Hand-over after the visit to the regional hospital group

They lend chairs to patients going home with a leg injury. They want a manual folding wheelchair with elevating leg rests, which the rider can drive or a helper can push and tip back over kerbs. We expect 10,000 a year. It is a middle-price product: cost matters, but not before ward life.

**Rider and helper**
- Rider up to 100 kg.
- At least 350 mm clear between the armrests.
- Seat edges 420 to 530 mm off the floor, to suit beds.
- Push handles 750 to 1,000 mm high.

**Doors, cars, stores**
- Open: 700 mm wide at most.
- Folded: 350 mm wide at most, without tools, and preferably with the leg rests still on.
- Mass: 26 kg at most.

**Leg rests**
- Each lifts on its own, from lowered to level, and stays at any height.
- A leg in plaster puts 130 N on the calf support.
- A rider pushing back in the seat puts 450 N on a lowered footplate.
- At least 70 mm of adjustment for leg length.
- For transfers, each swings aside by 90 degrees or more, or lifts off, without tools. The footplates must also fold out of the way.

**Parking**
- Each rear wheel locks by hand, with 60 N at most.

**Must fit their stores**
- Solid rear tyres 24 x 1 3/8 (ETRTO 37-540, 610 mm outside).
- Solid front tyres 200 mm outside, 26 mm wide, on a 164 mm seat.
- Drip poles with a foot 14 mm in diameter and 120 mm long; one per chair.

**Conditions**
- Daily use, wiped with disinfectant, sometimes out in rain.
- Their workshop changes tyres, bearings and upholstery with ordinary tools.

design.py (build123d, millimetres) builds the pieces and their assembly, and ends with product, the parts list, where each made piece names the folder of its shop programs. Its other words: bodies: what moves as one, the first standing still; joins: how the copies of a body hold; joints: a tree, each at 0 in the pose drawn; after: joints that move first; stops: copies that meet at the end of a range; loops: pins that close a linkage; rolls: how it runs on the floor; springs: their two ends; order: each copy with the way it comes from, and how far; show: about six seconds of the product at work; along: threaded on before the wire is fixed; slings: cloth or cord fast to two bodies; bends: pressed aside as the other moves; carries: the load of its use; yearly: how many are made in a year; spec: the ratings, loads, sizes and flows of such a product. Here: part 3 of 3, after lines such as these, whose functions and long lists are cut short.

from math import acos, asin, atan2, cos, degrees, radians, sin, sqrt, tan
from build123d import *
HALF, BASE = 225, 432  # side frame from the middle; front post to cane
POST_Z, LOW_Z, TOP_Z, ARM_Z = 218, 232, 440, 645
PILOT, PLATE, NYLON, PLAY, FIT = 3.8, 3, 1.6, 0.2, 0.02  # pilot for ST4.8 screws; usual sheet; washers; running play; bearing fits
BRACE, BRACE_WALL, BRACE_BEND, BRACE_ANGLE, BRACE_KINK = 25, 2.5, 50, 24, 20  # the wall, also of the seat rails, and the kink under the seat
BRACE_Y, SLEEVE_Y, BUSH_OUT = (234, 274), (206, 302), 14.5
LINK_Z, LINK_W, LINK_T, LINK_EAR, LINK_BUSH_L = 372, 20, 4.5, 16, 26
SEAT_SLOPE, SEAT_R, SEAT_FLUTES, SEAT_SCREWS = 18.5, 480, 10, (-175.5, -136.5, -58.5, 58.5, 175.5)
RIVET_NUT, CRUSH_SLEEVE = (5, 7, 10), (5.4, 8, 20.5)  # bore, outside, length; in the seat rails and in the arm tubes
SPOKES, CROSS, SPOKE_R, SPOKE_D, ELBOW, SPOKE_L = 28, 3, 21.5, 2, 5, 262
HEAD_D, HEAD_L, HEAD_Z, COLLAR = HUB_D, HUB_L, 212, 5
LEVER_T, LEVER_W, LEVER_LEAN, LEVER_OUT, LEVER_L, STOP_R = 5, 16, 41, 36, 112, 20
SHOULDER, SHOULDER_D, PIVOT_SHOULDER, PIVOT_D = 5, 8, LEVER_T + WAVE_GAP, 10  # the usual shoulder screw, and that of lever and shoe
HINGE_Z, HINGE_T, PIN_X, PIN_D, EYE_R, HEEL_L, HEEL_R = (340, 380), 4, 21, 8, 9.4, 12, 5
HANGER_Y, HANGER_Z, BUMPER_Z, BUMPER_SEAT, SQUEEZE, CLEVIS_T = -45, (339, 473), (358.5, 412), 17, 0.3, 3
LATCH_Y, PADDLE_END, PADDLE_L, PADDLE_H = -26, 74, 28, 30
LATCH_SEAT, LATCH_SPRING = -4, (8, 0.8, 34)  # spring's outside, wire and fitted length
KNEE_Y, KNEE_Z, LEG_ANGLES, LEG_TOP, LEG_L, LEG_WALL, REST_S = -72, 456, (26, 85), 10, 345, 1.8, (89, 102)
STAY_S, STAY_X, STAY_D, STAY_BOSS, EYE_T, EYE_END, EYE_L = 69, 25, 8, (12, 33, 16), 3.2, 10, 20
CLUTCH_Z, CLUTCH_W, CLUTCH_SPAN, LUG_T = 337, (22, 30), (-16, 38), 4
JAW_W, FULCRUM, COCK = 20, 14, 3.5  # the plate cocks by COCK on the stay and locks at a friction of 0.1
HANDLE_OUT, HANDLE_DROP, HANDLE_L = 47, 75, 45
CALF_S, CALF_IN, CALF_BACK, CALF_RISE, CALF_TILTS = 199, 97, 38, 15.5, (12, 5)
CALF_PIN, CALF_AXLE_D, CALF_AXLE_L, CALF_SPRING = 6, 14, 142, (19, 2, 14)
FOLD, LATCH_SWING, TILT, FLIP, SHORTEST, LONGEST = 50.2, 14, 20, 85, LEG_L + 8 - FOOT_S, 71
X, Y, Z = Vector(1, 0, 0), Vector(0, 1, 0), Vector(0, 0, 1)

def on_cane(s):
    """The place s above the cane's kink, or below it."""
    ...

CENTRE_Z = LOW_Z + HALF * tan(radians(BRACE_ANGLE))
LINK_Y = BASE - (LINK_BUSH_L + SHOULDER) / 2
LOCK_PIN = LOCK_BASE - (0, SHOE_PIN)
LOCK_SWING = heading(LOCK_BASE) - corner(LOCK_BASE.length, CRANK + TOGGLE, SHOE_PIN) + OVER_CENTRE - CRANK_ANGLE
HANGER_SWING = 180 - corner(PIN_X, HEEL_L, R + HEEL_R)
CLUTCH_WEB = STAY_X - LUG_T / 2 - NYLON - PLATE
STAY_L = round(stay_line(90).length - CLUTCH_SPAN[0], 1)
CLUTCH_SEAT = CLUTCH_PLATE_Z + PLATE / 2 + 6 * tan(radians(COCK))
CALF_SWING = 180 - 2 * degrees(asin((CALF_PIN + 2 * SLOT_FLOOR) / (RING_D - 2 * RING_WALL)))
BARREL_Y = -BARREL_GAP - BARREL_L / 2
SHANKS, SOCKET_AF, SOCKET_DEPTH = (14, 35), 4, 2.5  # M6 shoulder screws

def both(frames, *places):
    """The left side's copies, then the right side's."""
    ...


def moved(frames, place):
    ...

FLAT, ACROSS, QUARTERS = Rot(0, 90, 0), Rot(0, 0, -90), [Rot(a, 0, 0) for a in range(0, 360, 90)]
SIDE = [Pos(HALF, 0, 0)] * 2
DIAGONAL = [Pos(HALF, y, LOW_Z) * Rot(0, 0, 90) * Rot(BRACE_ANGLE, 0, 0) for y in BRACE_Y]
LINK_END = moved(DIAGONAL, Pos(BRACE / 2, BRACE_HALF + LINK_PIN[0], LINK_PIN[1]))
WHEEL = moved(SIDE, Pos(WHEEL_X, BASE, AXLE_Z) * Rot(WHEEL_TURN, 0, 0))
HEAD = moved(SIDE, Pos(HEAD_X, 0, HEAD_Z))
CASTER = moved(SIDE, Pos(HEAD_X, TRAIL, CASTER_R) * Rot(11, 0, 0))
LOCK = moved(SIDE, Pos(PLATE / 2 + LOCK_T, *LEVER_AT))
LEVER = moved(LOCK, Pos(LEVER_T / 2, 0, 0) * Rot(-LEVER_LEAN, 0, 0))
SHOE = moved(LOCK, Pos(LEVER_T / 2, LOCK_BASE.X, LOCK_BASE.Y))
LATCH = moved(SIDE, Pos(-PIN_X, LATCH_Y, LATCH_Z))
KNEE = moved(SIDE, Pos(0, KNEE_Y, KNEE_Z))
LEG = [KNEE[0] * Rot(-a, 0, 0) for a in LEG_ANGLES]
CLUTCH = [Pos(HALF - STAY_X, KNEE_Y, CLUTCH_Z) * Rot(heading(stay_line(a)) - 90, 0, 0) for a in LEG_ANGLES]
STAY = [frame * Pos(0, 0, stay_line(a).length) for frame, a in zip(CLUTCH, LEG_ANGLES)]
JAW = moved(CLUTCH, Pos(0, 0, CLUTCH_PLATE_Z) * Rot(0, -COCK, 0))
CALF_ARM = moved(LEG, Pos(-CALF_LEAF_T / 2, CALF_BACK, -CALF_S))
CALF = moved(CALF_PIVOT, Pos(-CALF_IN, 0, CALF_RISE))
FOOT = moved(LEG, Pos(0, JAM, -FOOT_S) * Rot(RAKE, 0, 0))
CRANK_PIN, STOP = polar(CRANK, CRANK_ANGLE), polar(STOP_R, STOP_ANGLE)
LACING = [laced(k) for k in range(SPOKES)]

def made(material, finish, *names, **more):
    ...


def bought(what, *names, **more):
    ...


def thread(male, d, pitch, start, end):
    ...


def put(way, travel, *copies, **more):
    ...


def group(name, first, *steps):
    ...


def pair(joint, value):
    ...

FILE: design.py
def side(k):
    """The bodies, joins, joints and sub-assemblies of the left (0) or the right (1) side."""
    hand, s = ("left", "right")[k], (1, -1)[k]
    out, angle = X * s, LEG_ANGLES[k]

    def one(name, i=0, of=1):
        return f"{name}-{k * of + i + 1}"

    def each(*names, of=1):
        return [one(name, i, of) for name in names for i in range(of)]

    def at(frames, *point):
        return both(frames, Pos(*point))[k].position

    def way(frames, *direction):
        return at(frames, *direction) - at(frames)

    def join(kind, host, *copies):
        return [[copy, host, kind] for copy in copies]

    def hinge(name, on, point, axis, **more):
        return {"name": f"{hand} {name}", "type": "hinge", "on": f"{hand} {on}", "moves": f"{hand} {name}", "at": point, "axis": axis, **more}

    def stop(name, value, *copies):
        return {"joint": f"{hand} {name}", "at": value, "between": copies}

    def bearing(name, i):
        return one(f"{name} inner ring", i, 2), one(f"{name} outer ring", i, 2)

    arm, cane, link, lever, shoe, latch = (f"{name} {hand}-1" for name in ("Arm tube", "Cane", "Fold link", "Lock lever", "Lock shoe", "Latch"))
    back_hem, seat_hem = f"Back hem {hand}-1", f"Seat hem {('right', 'left')[k]}-1"
    plates, leaves, pins = (each(name, of=2) for name in ("Hinge plate", "Hanger leaf", "Hinge pin"))
    shin, ahead, toes, stay = way(LEG, 0, 0, -1), way(LEG, 0, -1, 0), way(FOOT, 0, -1, 0), way(CLUTCH, 0, 0, 1)
    seat_holes = len(SEAT_SCREWS)
    radials = [way(moved(WHEEL, turn), 0, 0, 1) for turn in QUARTERS]
    spokes = [moved(WHEEL, spoke) for spoke, _ in LACING]
    bodies = {
        "frame": [arm, cane, back_hem, *each("Upper rail", "Front rail", "Rear rail", "Tipping cap", "Post plug", "Push grip", "Side panel", "Arm pad tray", "Arm pad foam", "Arm pad cover",
                                   "Rail stop", "Pivot tube", "Link bush", "Link screw", "Link nut", "Back strip", "Band loop", "Band washer", "Band screw", "Axle bush", "Axle bolt", "Axle nut", "Hub spacer", "Head tube",
                                   "Head cap", "Lock bracket", "Lock plate", "Stop screw", "Stop nut", "Catch pin"),
                  *each("Arm pad insert", "Crush sleeve", "Arm pad screw", "Saddle", "Saddle screw", "Saddle nut", "Rail screw", "Hub inner ring", "Head outer ring", "Mount bolt", "Mount washer", "Mount nut",
                        "Pivot screw", "Wave washer", "Pivot nut", of=2), *plates, *pins, *each("Panel screw", of=4), *each("Back washer", "Back screw", of=3)],
        "brace": [seat_hem, *each("Brace sleeve", "Brace tube", "Seat rail", "Brace lug", "Lug screw", "Lug nut", "Seat strip", "Centre bush"), *each("Tube plug", of=2),
                  *each("Rivet nut", "Seat washer", "Seat screw", of=seat_holes), *([] if k else each("Centre bolt", "Centre nut", "Seat sling"))],
        "link": [link],
        "wheel": [*each("Hub barrel", "Hub cap", "Rim", "Rear tyre", "Hand rim"), *each("Hub outer ring", "Hub flange", of=2),
                  *each("Hand rim tab", "Tab screw", "Tab nut", of=4), *each("Spoke", "Nipple", of=SPOKES)],
        "fork": [*each("Caster fork", "Caster stem", "Stem collar", "Stem nut", "Head spacer", "Caster spacer", "Caster bolt", "Caster nut"), *each("Head inner ring", "Caster inner ring", "Fork spacer", of=2)],
        "caster": [*each("Caster wheel", "Caster tyre"), *each("Caster outer ring", of=2)],
        "lock": [lever, one("Lock grip"), *each("Toggle screw", "Toggle washer", "Toggle nut", of=2)[::2]],
        "toggle": [one("Lock link")],
        "shoe": [shoe, *each("Toggle screw", "Toggle washer", "Toggle nut", of=2)[1::2]],
        "hanger": [*each("Hanger post", "Latch spring", "Latch screw", "Latch washer", "Latch nut", "Knee clevis",
                         "Knee bush", "Knee bolt", "Knee nut", "Clutch lug", "Clutch screw", "Clutch washer", "Clutch nut"), *each("Hanger plug", "Hanger bumper", "Bumper screw", of=2), *leaves],
        "latch": [latch],
        "clutch": each("Clutch housing", "Clutch spring"),
        "release": each("Clutch plate", "Clutch grip"),
        "stay": each("Stay rod", "Stay end nut"),
        "leg": each("Leg tube", "Stay boss", "Stay screw", "Calf pin"),
        "calf arm": each("Calf sleeve", "Calf leaf", "Calf axle", "Calf spring", "Calf washer", "Calf bolt", "Calf nut"),
        "calf pad": [*each("Calf bracket", "Calf pad tray", "Calf pad foam", "Calf pad cover"), *each("Calf pad insert", "Calf pad screw", of=2)],
        "extension": each("Foot tube", "Foot wedge", "Wedge washer", "Wedge bolt", "Foot spindle", "Foot collar", "Foot bumper", "Spindle screw"),
        "footplate": each("Footplate", "Foot spring"),
    }
    joins = [  # MIG welds, the hinge plates from below and the head tube between its seats; the hinge pins are projection welded under their heads
        *join("weld", arm, cane, *each("Upper rail", "Front rail", "Head tube"), *plates), *join("weld", cane, *each("Upper rail", "Rear rail", "Axle bush", "Link bush")),
        *join("weld", plates[0], pins[0]), *join("weld", plates[1], pins[1], one("Catch pin")), *join("weld", one("Upper rail"), *each("Lock bracket", "Rail stop")),
        *join("weld", one("Brace tube"), *each("Brace sleeve", "Seat rail", "Brace lug", "Centre bush")), *join("crimp", one("Seat rail"), *each("Rivet nut", of=seat_holes)),
        *join("weld", one("Hand rim"), *each("Hand rim tab", of=4)), *join("weld", one("Hanger post"), *leaves, *each("Knee clevis", "Clutch lug")),
        *join("weld", one("Leg tube"), one("Stay boss")), *join("weld", one("Calf sleeve"), one("Calf leaf")),
        *join("weld", one("Foot tube"), one("Foot spindle")),
        *join("sew", "Seat sling-1", seat_hem), *join("sew", "Back sling-1", back_hem, one("Band loop")),
        *join("press", one("Leg tube"), one("Calf pin")), *join("press", arm, one("Post plug")),
        *join("press", one("Hub barrel"), one("Hub cap"), *each("Hub flange", "Hub outer ring", of=2)), *join("press", one("Rim"), one("Rear tyre")),
        *join("press", one("Head tube"), one("Head cap"), *each("Head outer ring", of=2)),
        *join("press", one("Caster wheel"), one("Caster tyre"), *each("Caster outer ring", of=2)),
        *join("glue", cane, one("Push grip")), *join("press", one("Rear rail"), one("Tipping cap")), *join("press", one("Seat rail"), *each("Tube plug", of=2)),
        *join("press", one("Hanger post"), *each("Hanger plug", of=2)), *join("press", lever, one("Lock grip")), *join("press", one("Clutch plate"), one("Clutch grip")),
    ]
    for pad in ("Arm pad", "Calf pad"):
        joins += join("press", one(f"{pad} tray"), *each(f"{pad} insert", of=2)) + join("glue", one(f"{pad} tray"), *each(f"{pad} foam", f"{pad} cover"))
    joints = [  # link, toggle, shoe, clutch and stay are driven through the loops
        hinge("link", "frame", at(SIDE, 0, LINK_Y, LINK_Z), Y),
        hinge("wheel", "frame", at(WHEEL), X), hinge("fork", "frame", at(HEAD, 0, 0, HEAD_L / 2), Z), hinge("caster", "fork", at(CASTER), X),
        hinge("lock", "frame", at(LEVER), X, range=[0, LOCK_SWING], holds_by=[one("Wave washer", 0, 2), lever]),
        hinge("toggle", "lock", at(LOCK, LEVER_T + PLATE, CRANK_PIN.X, CRANK_PIN.Y), X), hinge("shoe", "frame", at(SHOE), X),
        hinge("hanger", "frame", at(SIDE, PIN_X, 0, BUMPER_Z[0]), Z * s, range=[0, HANGER_SWING], after={f"{hand} latch": LATCH_SWING}, holds_by=[latch, one("Catch pin")]),
        hinge("latch", "hanger", at(LATCH), Z * s, range=[0, LATCH_SWING]),
        hinge("leg", "hanger", at(KNEE), -X, range=[LEG_ANGLES[0] - angle, 90 - angle], after={f"{hand} release": COCK}, holds_by=each("Clutch plate", "Stay rod")),
        hinge("clutch", "hanger", at(CLUTCH, CLUTCH_WEB, 0, 0), X),
        hinge("release", "clutch", at(CLUTCH, CLUTCH_WEB, 0, FULCRUM), way(CLUTCH, 0, s, 0), range=[0, COCK]),
        hinge("stay", "clutch", at(CLUTCH), stay, type="slide"),
        hinge("calf arm", "leg", at(LEG, 0, 0, -CALF_S), shin * -s, range=[0, CALF_SWING], holds_by="hand"),
        hinge("calf pad", "calf arm", at(CALF_ARM, -CALF_AXLE_L / 2, 0, 0), X, range=[-TILT - CALF_TILTS[k], TILT - CALF_TILTS[k]], holds_by=each("Calf leaf", "Calf bracket")),
        hinge("extension", "leg", at(LEG, 0, 0, -LEG_L), shin, type="slide", range=[SHORTEST, LONGEST], comes_out=True, holds_by=each("Foot wedge", "Leg tube")),
        hinge("footplate", "extension", at(FOOT, 0, BARREL_Y, 0), toes * -s, range=[0, FLIP], holds_by=each("Foot spring", "Foot spindle")),
    ]
    stops = [
        stop("lock", 0, lever, one("Stop screw")), stop("lock", LOCK_SWING, lever, one("Stop screw")),
        stop("hanger", 0, one("Hanger bumper", 0, 2), arm), stop("hanger", HANGER_SWING, leaves[1], arm),
        stop("latch", 0, latch, one("Catch pin")), stop("latch", LATCH_SWING, latch, arm),
        stop("leg", LEG_ANGLES[0] - angle, *each("Leg tube", "Clutch lug")), stop("leg", 90 - angle, *each("Stay end nut", "Clutch housing")),
        stop("footplate", 0, *each("Footplate", "Foot tube")), *[stop("calf arm", end, *each("Calf sleeve", "Calf pin")) for end in (0, CALF_SWING)],
        stop("release", 0, *each("Clutch plate", "Stay rod")), stop("extension", SHORTEST, *each("Foot spindle", "Leg tube")),
    ]
    loops = [
        {"between": [f"{hand} link", ("right brace", "left brace")[k]], "at": both(LINK_END, Pos(LINK_T + SHOULDER / 2, 0, 0))[1 - k].position, "axis": Y},
        {"between": [f"{hand} toggle", f"{hand} shoe"], "at": at(LOCK, LEVER_T + PLATE, LOCK_PIN.X, LOCK_PIN.Y), "axis": X},
        {"between": [f"{hand} stay", f"{hand} leg"], "at": at(STAY), "axis": X},
    ]
    springs = [
        {"copy": one("Latch spring"), "from": [f"{hand} hanger", at(LATCH, LATCH_SEAT + LATCH_SPRING[2], HANGER_Y - LATCH_Y, 0)],
         "to": [f"{hand} latch", at(LATCH, LATCH_SEAT, HANGER_Y - LATCH_Y, 0)]},
        {"copy": one("Clutch spring"), "from": [f"{hand} clutch", at(CLUTCH, 0, 0, CLUTCH_SPAN[1] - PLATE)], "to": [f"{hand} release", at(CLUTCH, 0, 0, CLUTCH_SEAT)]},
        {"copy": one("Calf spring"), "from": [f"{hand} calf arm", at(CALF_ARM, -CALF_AXLE_L, 0, 0)], "to": [f"{hand} calf pad", at(CALF_ARM, CALF_SPRING[2] - CALF_AXLE_L, 0, 0)]},
    ]

    def pad(name, up, *sleeves):
        return [group(f"{hand} {name}", one(f"{name} tray"), put(-up, 15, *each(f"{name} insert", of=2)), put(up, 20, one(f"{name} foam")), put(up, 60, one(f"{name} cover"))),
                put(up, 40, f"@{hand} {name}"), *sleeves, put(-up, 35, *each(f"{name} screw", of=2))]

    brace = group(f"{hand} brace", one("Brace tube"), put(way(DIAGONAL, 0, -1, 0), 30, one("Brace sleeve")),
                  put(way(DIAGONAL, 0, 1, tan(radians(BRACE_KINK))).normalized(), 30, one("Seat rail")), put(Y, 40, *each("Brace lug", "Centre bush")),
                  put(Z, 15, *each("Rivet nut", of=seat_holes)), put(-Y, 20, one("Tube plug", 0, 2)), put(Y, 20, one("Tube plug", 1, 2)))
    frame = group(
        f"{hand} frame", arm,
        group(f"{hand} upper plate", plates[1], put(-Z, 25, pins[1]), put(Z, 10, one("Catch pin"))), put(-Z, 200, f"@{hand} upper plate"),
        group(f"{hand} lower plate", plates[0], put(-Z, 25, pins[0])), put(-Z, 160, f"@{hand} lower plate"),
        put(out, 30, one("Head tube")), put(Y, 30, *each("Upper rail", "Front rail")), put(Y, 30, cane), put(-Z, 30, *each("Rear rail", "Lock bracket")),
        put(out, 50, one("Axle bush")), put(Y, 30, one("Link bush")), put((Z - out / 8).normalized(), 20, one("Rail stop")), *([] if k else [put(X, 30, "Drip pole tube-1"), put(Z, 30, "Drip pole cap-1")]),
        put(-Z, 20, *bearing("Head", 0)), put(Z, 60, one("Head spacer")), put(Z, 20, *bearing("Head", 1)),
        put(-out, 30, *each("Saddle", of=2)), put(Z, 45, *each("Saddle screw", of=2)), put(-Z, 15, *each("Saddle nut", of=2)))
    folding = [
        frame, {"put": [f"@{hand} frame"], "path": [out * 8 - Z * 35, out * 120]}, put(Y, 500, one("Pivot tube")), put(-Z, 20, *each("Rail screw", of=2)),
        put(Y, 50, one("Tipping cap")), put(-Z, 20, one("Post plug")),
        {"put": [link], "path": [Z * 30, -out * 40, Y * 250]}, put(Y, 25, f"Lug screw-{2 - k}"), put(-Y, 20, f"Lug nut-{2 - k}"), put(-Y, 45, one("Link screw")), put(Y, 20, one("Link nut")),
    ]
    fitting = [
        {"put": [one("Band loop")], "along": cane}, put(Y, 20, one("Band washer"), *each("Back washer", of=3)), put(Y, 25, *each("Back screw", of=3)[:2]),
        put(Plane(on_cane(1)).y_dir, 25, one("Back screw", 2, 3), one("Band screw")),
        put(Z, 20, *each("Seat washer", of=seat_holes)), put(Z, 25, *each("Seat screw", of=seat_holes)), put(Y, 120, one("Push grip")),
        *pad("Arm pad", Z, put(-Z, 25, *each("Crush sleeve", of=2))), put(out, 20, one("Side panel")), put(out, 20, *each("Panel screw", of=4)),
        group(f"{hand} fork", one("Caster fork"), put(-Z, 90, one("Caster stem")), put(Z, 80, one("Stem collar")),
              group(f"{hand} caster", one("Caster wheel"), put(out, 40, one("Caster tyre")), put(-out, 20, *bearing("Caster", 0)),
                    put(out, 50, one("Caster spacer")), put(out, 20, *bearing("Caster", 1))),
              put(-Z, 130, f"@{hand} caster"), put(-Z, 30, *each("Fork spacer", of=2)), put(out, 80, one("Caster bolt")), put(-out, 20, one("Caster nut"))),
        put(-Z, 90, f"@{hand} fork"), put(Z, 20, one("Stem nut")), put(Z, 35, one("Head cap")),
        group(f"{hand} lock", one("Lock plate"), put(out, 20, one("Stop screw"), *each("Mount bolt", of=2)), put(-out, 20, one("Stop nut")), put(out, 20, lever, shoe),
              put(out, 10, *each("Wave washer", of=2)), put(out, 25, *each("Pivot screw", of=2)), put(-out, 20, *each("Pivot nut", of=2)),
              put(out, 10, *each("Toggle washer", of=2)), put(out, 10, one("Lock link")), put(out, 25, *each("Toggle screw", of=2)), put(-out, 20, *each("Toggle nut", of=2)),
              put(way(LEVER, 0, 0, 1), 70, one("Lock grip"))),
        put(out, 40, f"@{hand} lock"), put(-out, 15, *each("Mount washer", of=2)), put(-out, 15, *each("Mount nut", of=2)),
        group(f"{hand} wheel", one("Hub barrel"), put(-out, 20, one("Hub flange", 0, 2)), put(out, 20, one("Hub flange", 1, 2)),
              put(-out, 20, *bearing("Hub", 0)), put(out, 60, one("Hub spacer")), put(out, 20, *bearing("Hub", 1)),
              {"put": each("Spoke", of=SPOKES), "in_place": "threaded"}, put(out, 60, one("Rim")),
              *[put(way(spoke, 0, 0, 1), 25, one("Nipple", i, SPOKES)) for i, spoke in enumerate(spokes)],
              group(f"{hand} hand rim", one("Hand rim"), put(-out, 30, *each("Hand rim tab", of=4))), put(out, 40, f"@{hand} hand rim"),
              *[put(radial * sign, 25, one(name, i, 4)) for i, radial in enumerate(radials) for name, sign in (("Tab screw", 1), ("Tab nut", -1))],
              put(-out, 50, one("Rear tyre"))),
        put(out, 80, f"@{hand} wheel"), put(out, 120, one("Axle bolt")), put(-out, 30, one("Axle nut")), put(out, 20, one("Hub cap")),
        group(f"{hand} leg rest", one("Hanger post"), put(Y, 20, *leaves), put(-Y, 30, *each("Knee clevis", "Clutch lug")),
              put(-Z, 20, one("Hanger plug", 0, 2)), put(Z, 20, one("Hanger plug", 1, 2)),
              put(Y, 60, *each("Hanger bumper", of=2)), put(Y, 50, *each("Bumper screw", of=2)),
              put(-out, 20, one("Clutch washer")), put(-out, 20, one("Clutch housing")), put(-out, 50, one("Clutch screw")), put(out, 20, one("Clutch nut")),
              put(way(JAW, 1, 0, 0), 60, one("Clutch plate")), put(way(JAW, 1, 0, -tan(radians(HANDLE_DROP))).normalized(), 50, one("Clutch grip")),
              put(-out, 30, one("Clutch spring")), put(stay, 150, one("Stay rod")), put(-stay, 12, one("Stay end nut")),
              group(f"{hand} leg", one("Leg tube"), put(-out, 30, one("Stay boss")), put(out, 30, one("Knee bush"))),
              put(-Y, 60, f"@{hand} leg"), put(out, 50, one("Knee bolt")), put(-out, 20, one("Knee nut")),
              put(-out, 25, one("Stay screw")),
              group(f"{hand} calf arm", one("Calf sleeve"), put(-ahead, 20, one("Calf leaf"))), put(shin, 200, f"@{hand} calf arm"), put(ahead, 35, one("Calf pin")),
              group(f"{hand} calf rest", one("Calf bracket"), *pad("Calf pad", way(CALF, 0, 0, 1)), put(-out, 180, one("Calf axle"))),
              put(-out, 40, f"@{hand} calf rest"), put(out, 170, one("Calf bolt")), *[put(-out, 50, copy) for copy in each("Calf spring", "Calf washer", "Calf nut")],
              group(f"{hand} foot", one("Foot tube"), put(toes, 20, one("Foot spindle")), put(-shin, 30, one("Foot wedge")), put(shin, 10, one("Wedge washer")),
                    put(shin, 220, one("Wedge bolt")), put(toes, 130, one("Foot collar")), group(f"{hand} footplate", one("Footplate"), put(toes, 120, one("Foot spring"))),
                    put(toes, 160, f"@{hand} footplate"), put(toes, 40, one("Foot bumper")), put(way(FOOT, 0, 0, -1), 20, one("Spindle screw"))),
              put(shin, 160, f"@{hand} foot")),
        {"put": [f"@{hand} leg rest"], "turn": {"at": at(SIDE, PIN_X, 0, 0), "axis": Z * s, "angle": 60}, "path": [Z * 16, out * 80]},
        put(-out, 40, one("Latch spring")), put(Z, 10, one("Latch washer")), put(-out, 40, latch),
        put(Z, 25, one("Latch screw")), put(-Z, 12, one("Latch nut")),
    ]
    return {"bodies": {f"{hand} {name}": copies for name, copies in bodies.items()}, "joins": joins, "joints": joints, "stops": stops, "loops": loops,
            "springs": springs, "brace": brace, "folding": folding, "fitting": fitting}


LEFT, RIGHT = side(0), side(1)
STEEL, STRONG, SHEET, WIRE = "mild steel S235", "structural steel S355", "steel DC01", "bolt steel 23MnB4"
VINYL, BLACK = "#262936 plastic", "black plastic"

product = {
    "name": "Folding wheelchair with elevating leg rests",
    "yearly": 10000,
    "pieces": {
        **made(STRONG, "chrome", "Arm tube left", "Arm tube right", "Cane left", "Cane right", "Upper rail", "Front rail", "Rear rail", "Rail stop", "Brace sleeve",
               "Brace tube", "Brace lug", "Seat rail", "Centre bush", "Axle bush", "Caster fork", "Stem collar", "Lock bracket", "Hinge plate", "Hanger post",
               "Hanger leaf", "Knee clevis", "Clutch lug", "Leg tube", "Calf sleeve", "Calf leaf", "Foot tube"),
        **made(STEEL, "chrome", "Drip pole tube", "Link bush", "Head tube", "Hub barrel", "Hub flange", "Foot spindle"),
        **made(STEEL, "zinc steel", "Pivot tube", "Seat strip", "Crush sleeve", "Caster spacer", "Fork spacer", "Knee bush", "Calf bracket", "Foot wedge", "Foot collar"),
        **made(STRONG, "zinc steel", "Hub spacer", "Latch left", "Latch right", "Clutch housing", "Calf axle"),
        **made(STRONG, "zinc steel", "Head spacer", folder="hub_spacer"),
        **made(STEEL, "black paint", "Back strip", "Hand rim", "Lock link"),
        **made(STRONG, "black paint", "Fold link left", "Fold link right", "Hand rim tab", "Lock plate", "Lock lever left", "Lock lever right", "Lock shoe left", "Lock shoe right"),
        **made(SHEET, "black paint", "Side panel"),
        **made("steel C45", "zinc steel", "Clutch plate"),
        **made("steel C45", "zinc steel", "Stay rod", threads=thread(True, STAY_D, 1.25, -45, -STAY_L - 8)),
        **made("cold-heading steel C10C", "chrome", "Hinge pin", "Catch pin"),
        **made(WIRE, "zinc steel", "Caster stem"),
        **made(WIRE, "zinc steel", "Link screw", threads=thread(True, 6, 1, -1, -SHANKS[1])),
        **made(WIRE, "zinc steel", "Pivot screw", threads=thread(True, 6, 1, -1, -SHANKS[0])),
        **made(WIRE, "zinc steel", "Toggle screw", "Lug screw", "Latch screw", "Clutch screw", "Stay screw", folder="toggle_screw", threads=thread(True, 6, 1, -1, -SHANKS[0])),
        **made(STEEL, "chrome", "Stay boss", threads=thread(False, 6, 1, 0, STAY_BOSS[2])),
        **made("stainless steel 304", "stainless steel", "Latch spring", "Clutch spring", "Calf spring"),
        **made("stainless spring steel 301", "stainless steel", "Foot spring", flexible=True),
        **made("aluminium 6063-T6", "aluminium", "Rim"),
        **made("PA6-GF30", BLACK, "Saddle", "Caster wheel", "Calf pad tray"),
        **made("PP-GF30", BLACK, "Footplate"),
        **made("ABS", BLACK, "Arm pad tray"),
        **made("TPE", BLACK, "Push grip", "Lock grip", "Clutch grip", "Tipping cap", "Drip pole cap", "Foot bumper", "Head cap", "Hub cap", "Tube plug"),
        **made("TPE", "grey plastic", "Post plug", "Hanger plug", folder="post_plug"),
        **made("rubber EPDM", "black rubber", "Hanger bumper"),
        **made("foam", "foam", "Arm pad foam", "Calf pad foam"),
        **made("fabric", VINYL, "Seat sling", "Seat hem left", "Seat hem right", "Back sling", "Back hem left", "Back hem right", "Band loop", "Arm pad cover"),
        **made("fabric", BLACK, "Calf pad cover"),
        **bought("solid polyurethane wheelchair tyre 24 x 1 3/8", "Rear tyre", material="rubber", finish="#c3c7ca plastic", grams=650),
        **bought("solid polyurethane caster tyre 8 x 1", "Caster tyre", material="rubber", finish="#9a99a8 plastic", grams=220),
        **bought("wheelchair lap belt, 45 mm webbing with side-release buckle", "Lap belt", material="fabric", finish=BLACK, grams=90, flexible=True),
        **bought("spoke 14 gauge x 262", "Spoke", material="steel", finish="zinc steel", flexible=True, threads=thread(True, 2, 0.45, SPOKE_L - 14, SPOKE_L)),
        **bought("spoke nipple 14 gauge", "Nipple", material="brass", finish="nickel", threads=thread(False, 2, 0.45, -10, 2.5)),
        **bought("BEARING 6001", "Hub inner ring", "Hub outer ring", "Head inner ring", "Head outer ring"),
        **bought("BEARING 608", "Caster inner ring", "Caster outer ring"),
        **bought("TAPPING 4.8x13", "Panel screw", "Rail screw", "Bumper screw", "Spindle screw"),
        **bought("TAPPING 4.8x19", "Back screw", "Band screw"),
        **bought("ISO7045 M5x20", "Seat screw"),
        **bought("blind rivet nut M5, flush head", "Rivet nut", material="steel", finish="zinc steel", threads=thread(False, 5, 0.8, 4, RIVET_NUT[2])),
        **bought("ISO7045 M5x40", "Saddle screw"),
        **bought("ISO7045 M5x30", "Arm pad screw"),
        **bought("ISO7045 M5x14", "Tab screw"),
        **bought("ISO7045 M5x10", "Calf pad screw"),
        **bought("ISO4762 M5x12", "Stop screw"),
        **bought("ISO4017 M6x20", "Mount bolt"),
        **{name: {"bought": f"ISO4014 hexagon bolt M{d}x{length} 8.8", "material": "steel", "finish": "zinc steel", "threads": thread(True, d, pitch, threaded - length, -length)}
           for name, d, pitch, length, threaded in (("Knee bolt", 8, 1.25, 40, 22), ("Calf bolt", 8, 1.25, 160, 28),
                                                    ("Caster bolt", 8, 1.25, 70, 22), ("Centre bolt", 8, 1.25, 80, 22), ("Axle bolt", 12, 1.75, 110, 30))},
        **bought("DIN933 hexagon screw M8x190 8.8", "Wedge bolt", material="steel", finish="zinc steel", threads=thread(True, 8, 1.25, -4, -190)),
        **bought("ISO7040 M5", "Tab nut", "Stop nut", "Saddle nut"),
        **bought("ISO7040 M6", "Lug nut", "Link nut", "Mount nut", "Pivot nut", "Toggle nut", "Latch nut", "Clutch nut"),
        **bought("ISO7040 M8", "Centre nut", "Caster nut", "Knee nut", "Calf nut"),
        **bought("ISO7040 M12", "Axle nut", "Stem nut"),
        **bought("DIN1587 M8", "Stay end nut"),  # thread-locked, like the stay screw and the pad screws
        **bought("INSERT M5x8", "Arm pad insert", "Calf pad insert"),
        **bought("NYLON M8", "Toggle washer", "Latch washer", "Clutch washer"),
        **bought("wave spring washer 10.5 x 18 x 0.8, DIN 137 form A", "Wave washer", material="spring steel", finish="blackened steel", flexible=True),

        **bought("ISO7089 M6", "Mount washer"),
        **bought("ISO7089 M5", "Seat washer", "Back washer", "Band washer"),
        **bought("DIN7349 heavy washer M8", "Wedge washer", material="steel", finish="zinc steel"),

        **bought("ISO7093 large washer M8", "Calf washer", material="steel", finish="zinc steel"),
        **bought("ISO8752 slotted roll pin 6x26", "Calf pin", material="steel", finish="zinc steel"),
    },
    "bodies": LEFT["bodies"] | RIGHT["bodies"],
    "joins": [*LEFT["joins"], *RIGHT["joins"], ["Drip pole tube-1", "Cane left-1", "weld"], ["Drip pole cap-1", "Drip pole tube-1", "press"]],
    "joints": [
        {"name": "fold", "type": "hinge", "on": "left frame", "moves": "left brace", "at": [HALF, BRACE_Y[0], LOW_Z], "axis": Y, "range": [0, FOLD],
         "after": pair("calf arm", CALF_SWING) | pair("footplate", FLIP)},
        {"name": "scissor", "type": "hinge", "on": "left brace", "moves": "right brace", "at": [0, BRACE_Y[1], CENTRE_Z], "axis": Y},
        {"name": "right sleeve", "type": "hinge", "on": "right brace", "moves": "right frame", "at": [-HALF, BRACE_Y[1], LOW_Z], "axis": Y},
        *LEFT["joints"], *RIGHT["joints"],
    ],
    "stops": [{"joint": "fold", "at": 0, "between": ["Seat rail-2", "Saddle-1"]}, {"joint": "fold", "at": FOLD, "between": ["Seat screw-5", "Seat screw-10"]},
              *LEFT["stops"], *RIGHT["stops"]],
    "loops": LEFT["loops"] + RIGHT["loops"],
    "springs": LEFT["springs"] + RIGHT["springs"],
    "slings": [["Seat sling-1", "left brace", "right brace"], ["Lap belt-1", "left brace", "right brace"], ["Back sling-1", "left frame", "right frame"]],
    "bends": [["Lap belt-1", "Cane right-1"], ["Lap belt-1", "Side panel-2"]],  # the closing side pushes the slack belt before it
    "rolls": {"along": -Y, "wheels": [["left wheel", "Rear tyre-1"], ["right wheel", "Rear tyre-2"], ["left caster", "Caster tyre-1"], ["right caster", "Caster tyre-2"]]},
    "order": [
        *LEFT["brace"]["steps"], RIGHT["brace"], put(Y, 60, "@right brace"), put(Y, 90, "Centre bolt-1"), put(-Y, 25, "Centre nut-1"),
        *LEFT["folding"], *RIGHT["folding"],
        group("seat", "Seat sling-1", put(-Y, 400, "Seat hem left-1", "Seat hem right-1"), put(-Y, 400, "Seat strip-1", "Seat strip-2")), put(Z, 60, "@seat"), put(Z, 30, "Lap belt-1"),
        group("back", "Back sling-1", put(X, 30, "Back hem left-1"), put(-X, 30, "Back hem right-1"),
              {"put": ["Back strip-1"], "along": "Back hem left-1"}, {"put": ["Back strip-2"], "along": "Back hem right-1"}), put(Y, 40, "@back"),
        *LEFT["fitting"], *RIGHT["fitting"],
    ],
    "show": [{"move": move, "seconds": seconds} for move, seconds in (
        ({"roll": 300}, 1), (pair("lock", LOCK_SWING), 0.4),
        (pair("release", COCK), 0.2), ({"left leg": LEG_ANGLES[1] - LEG_ANGLES[0]}, 0.7), ({"left leg": 0, "right leg": LEG_ANGLES[0] - LEG_ANGLES[1]}, 0.7),
        (pair("release", 0) | pair("footplate", FLIP) | pair("latch", LATCH_SWING), 0.4), (pair("hanger", 80), 0.5), (pair("hanger", 0), 0.5),
        (pair("latch", 0) | pair("footplate", 0), 0.3), (pair("calf arm", CALF_SWING), 0.4), (pair("footplate", FLIP), 0.3), ({"fold": FOLD}, 1.1))],
    "carries": [{"on": ["Seat sling-1"], "newtons": 1110}],
    "spec": {"size": [1230, 630, 890], "grams": 23500,
             "loads": [{"on": "Calf pad tray-2", "newtons": 150, "way": -Z}, {"on": "Footplate-1", "newtons": 500, "way": -Z}, {"joint": "left lock", "newtons": 60}]},
}
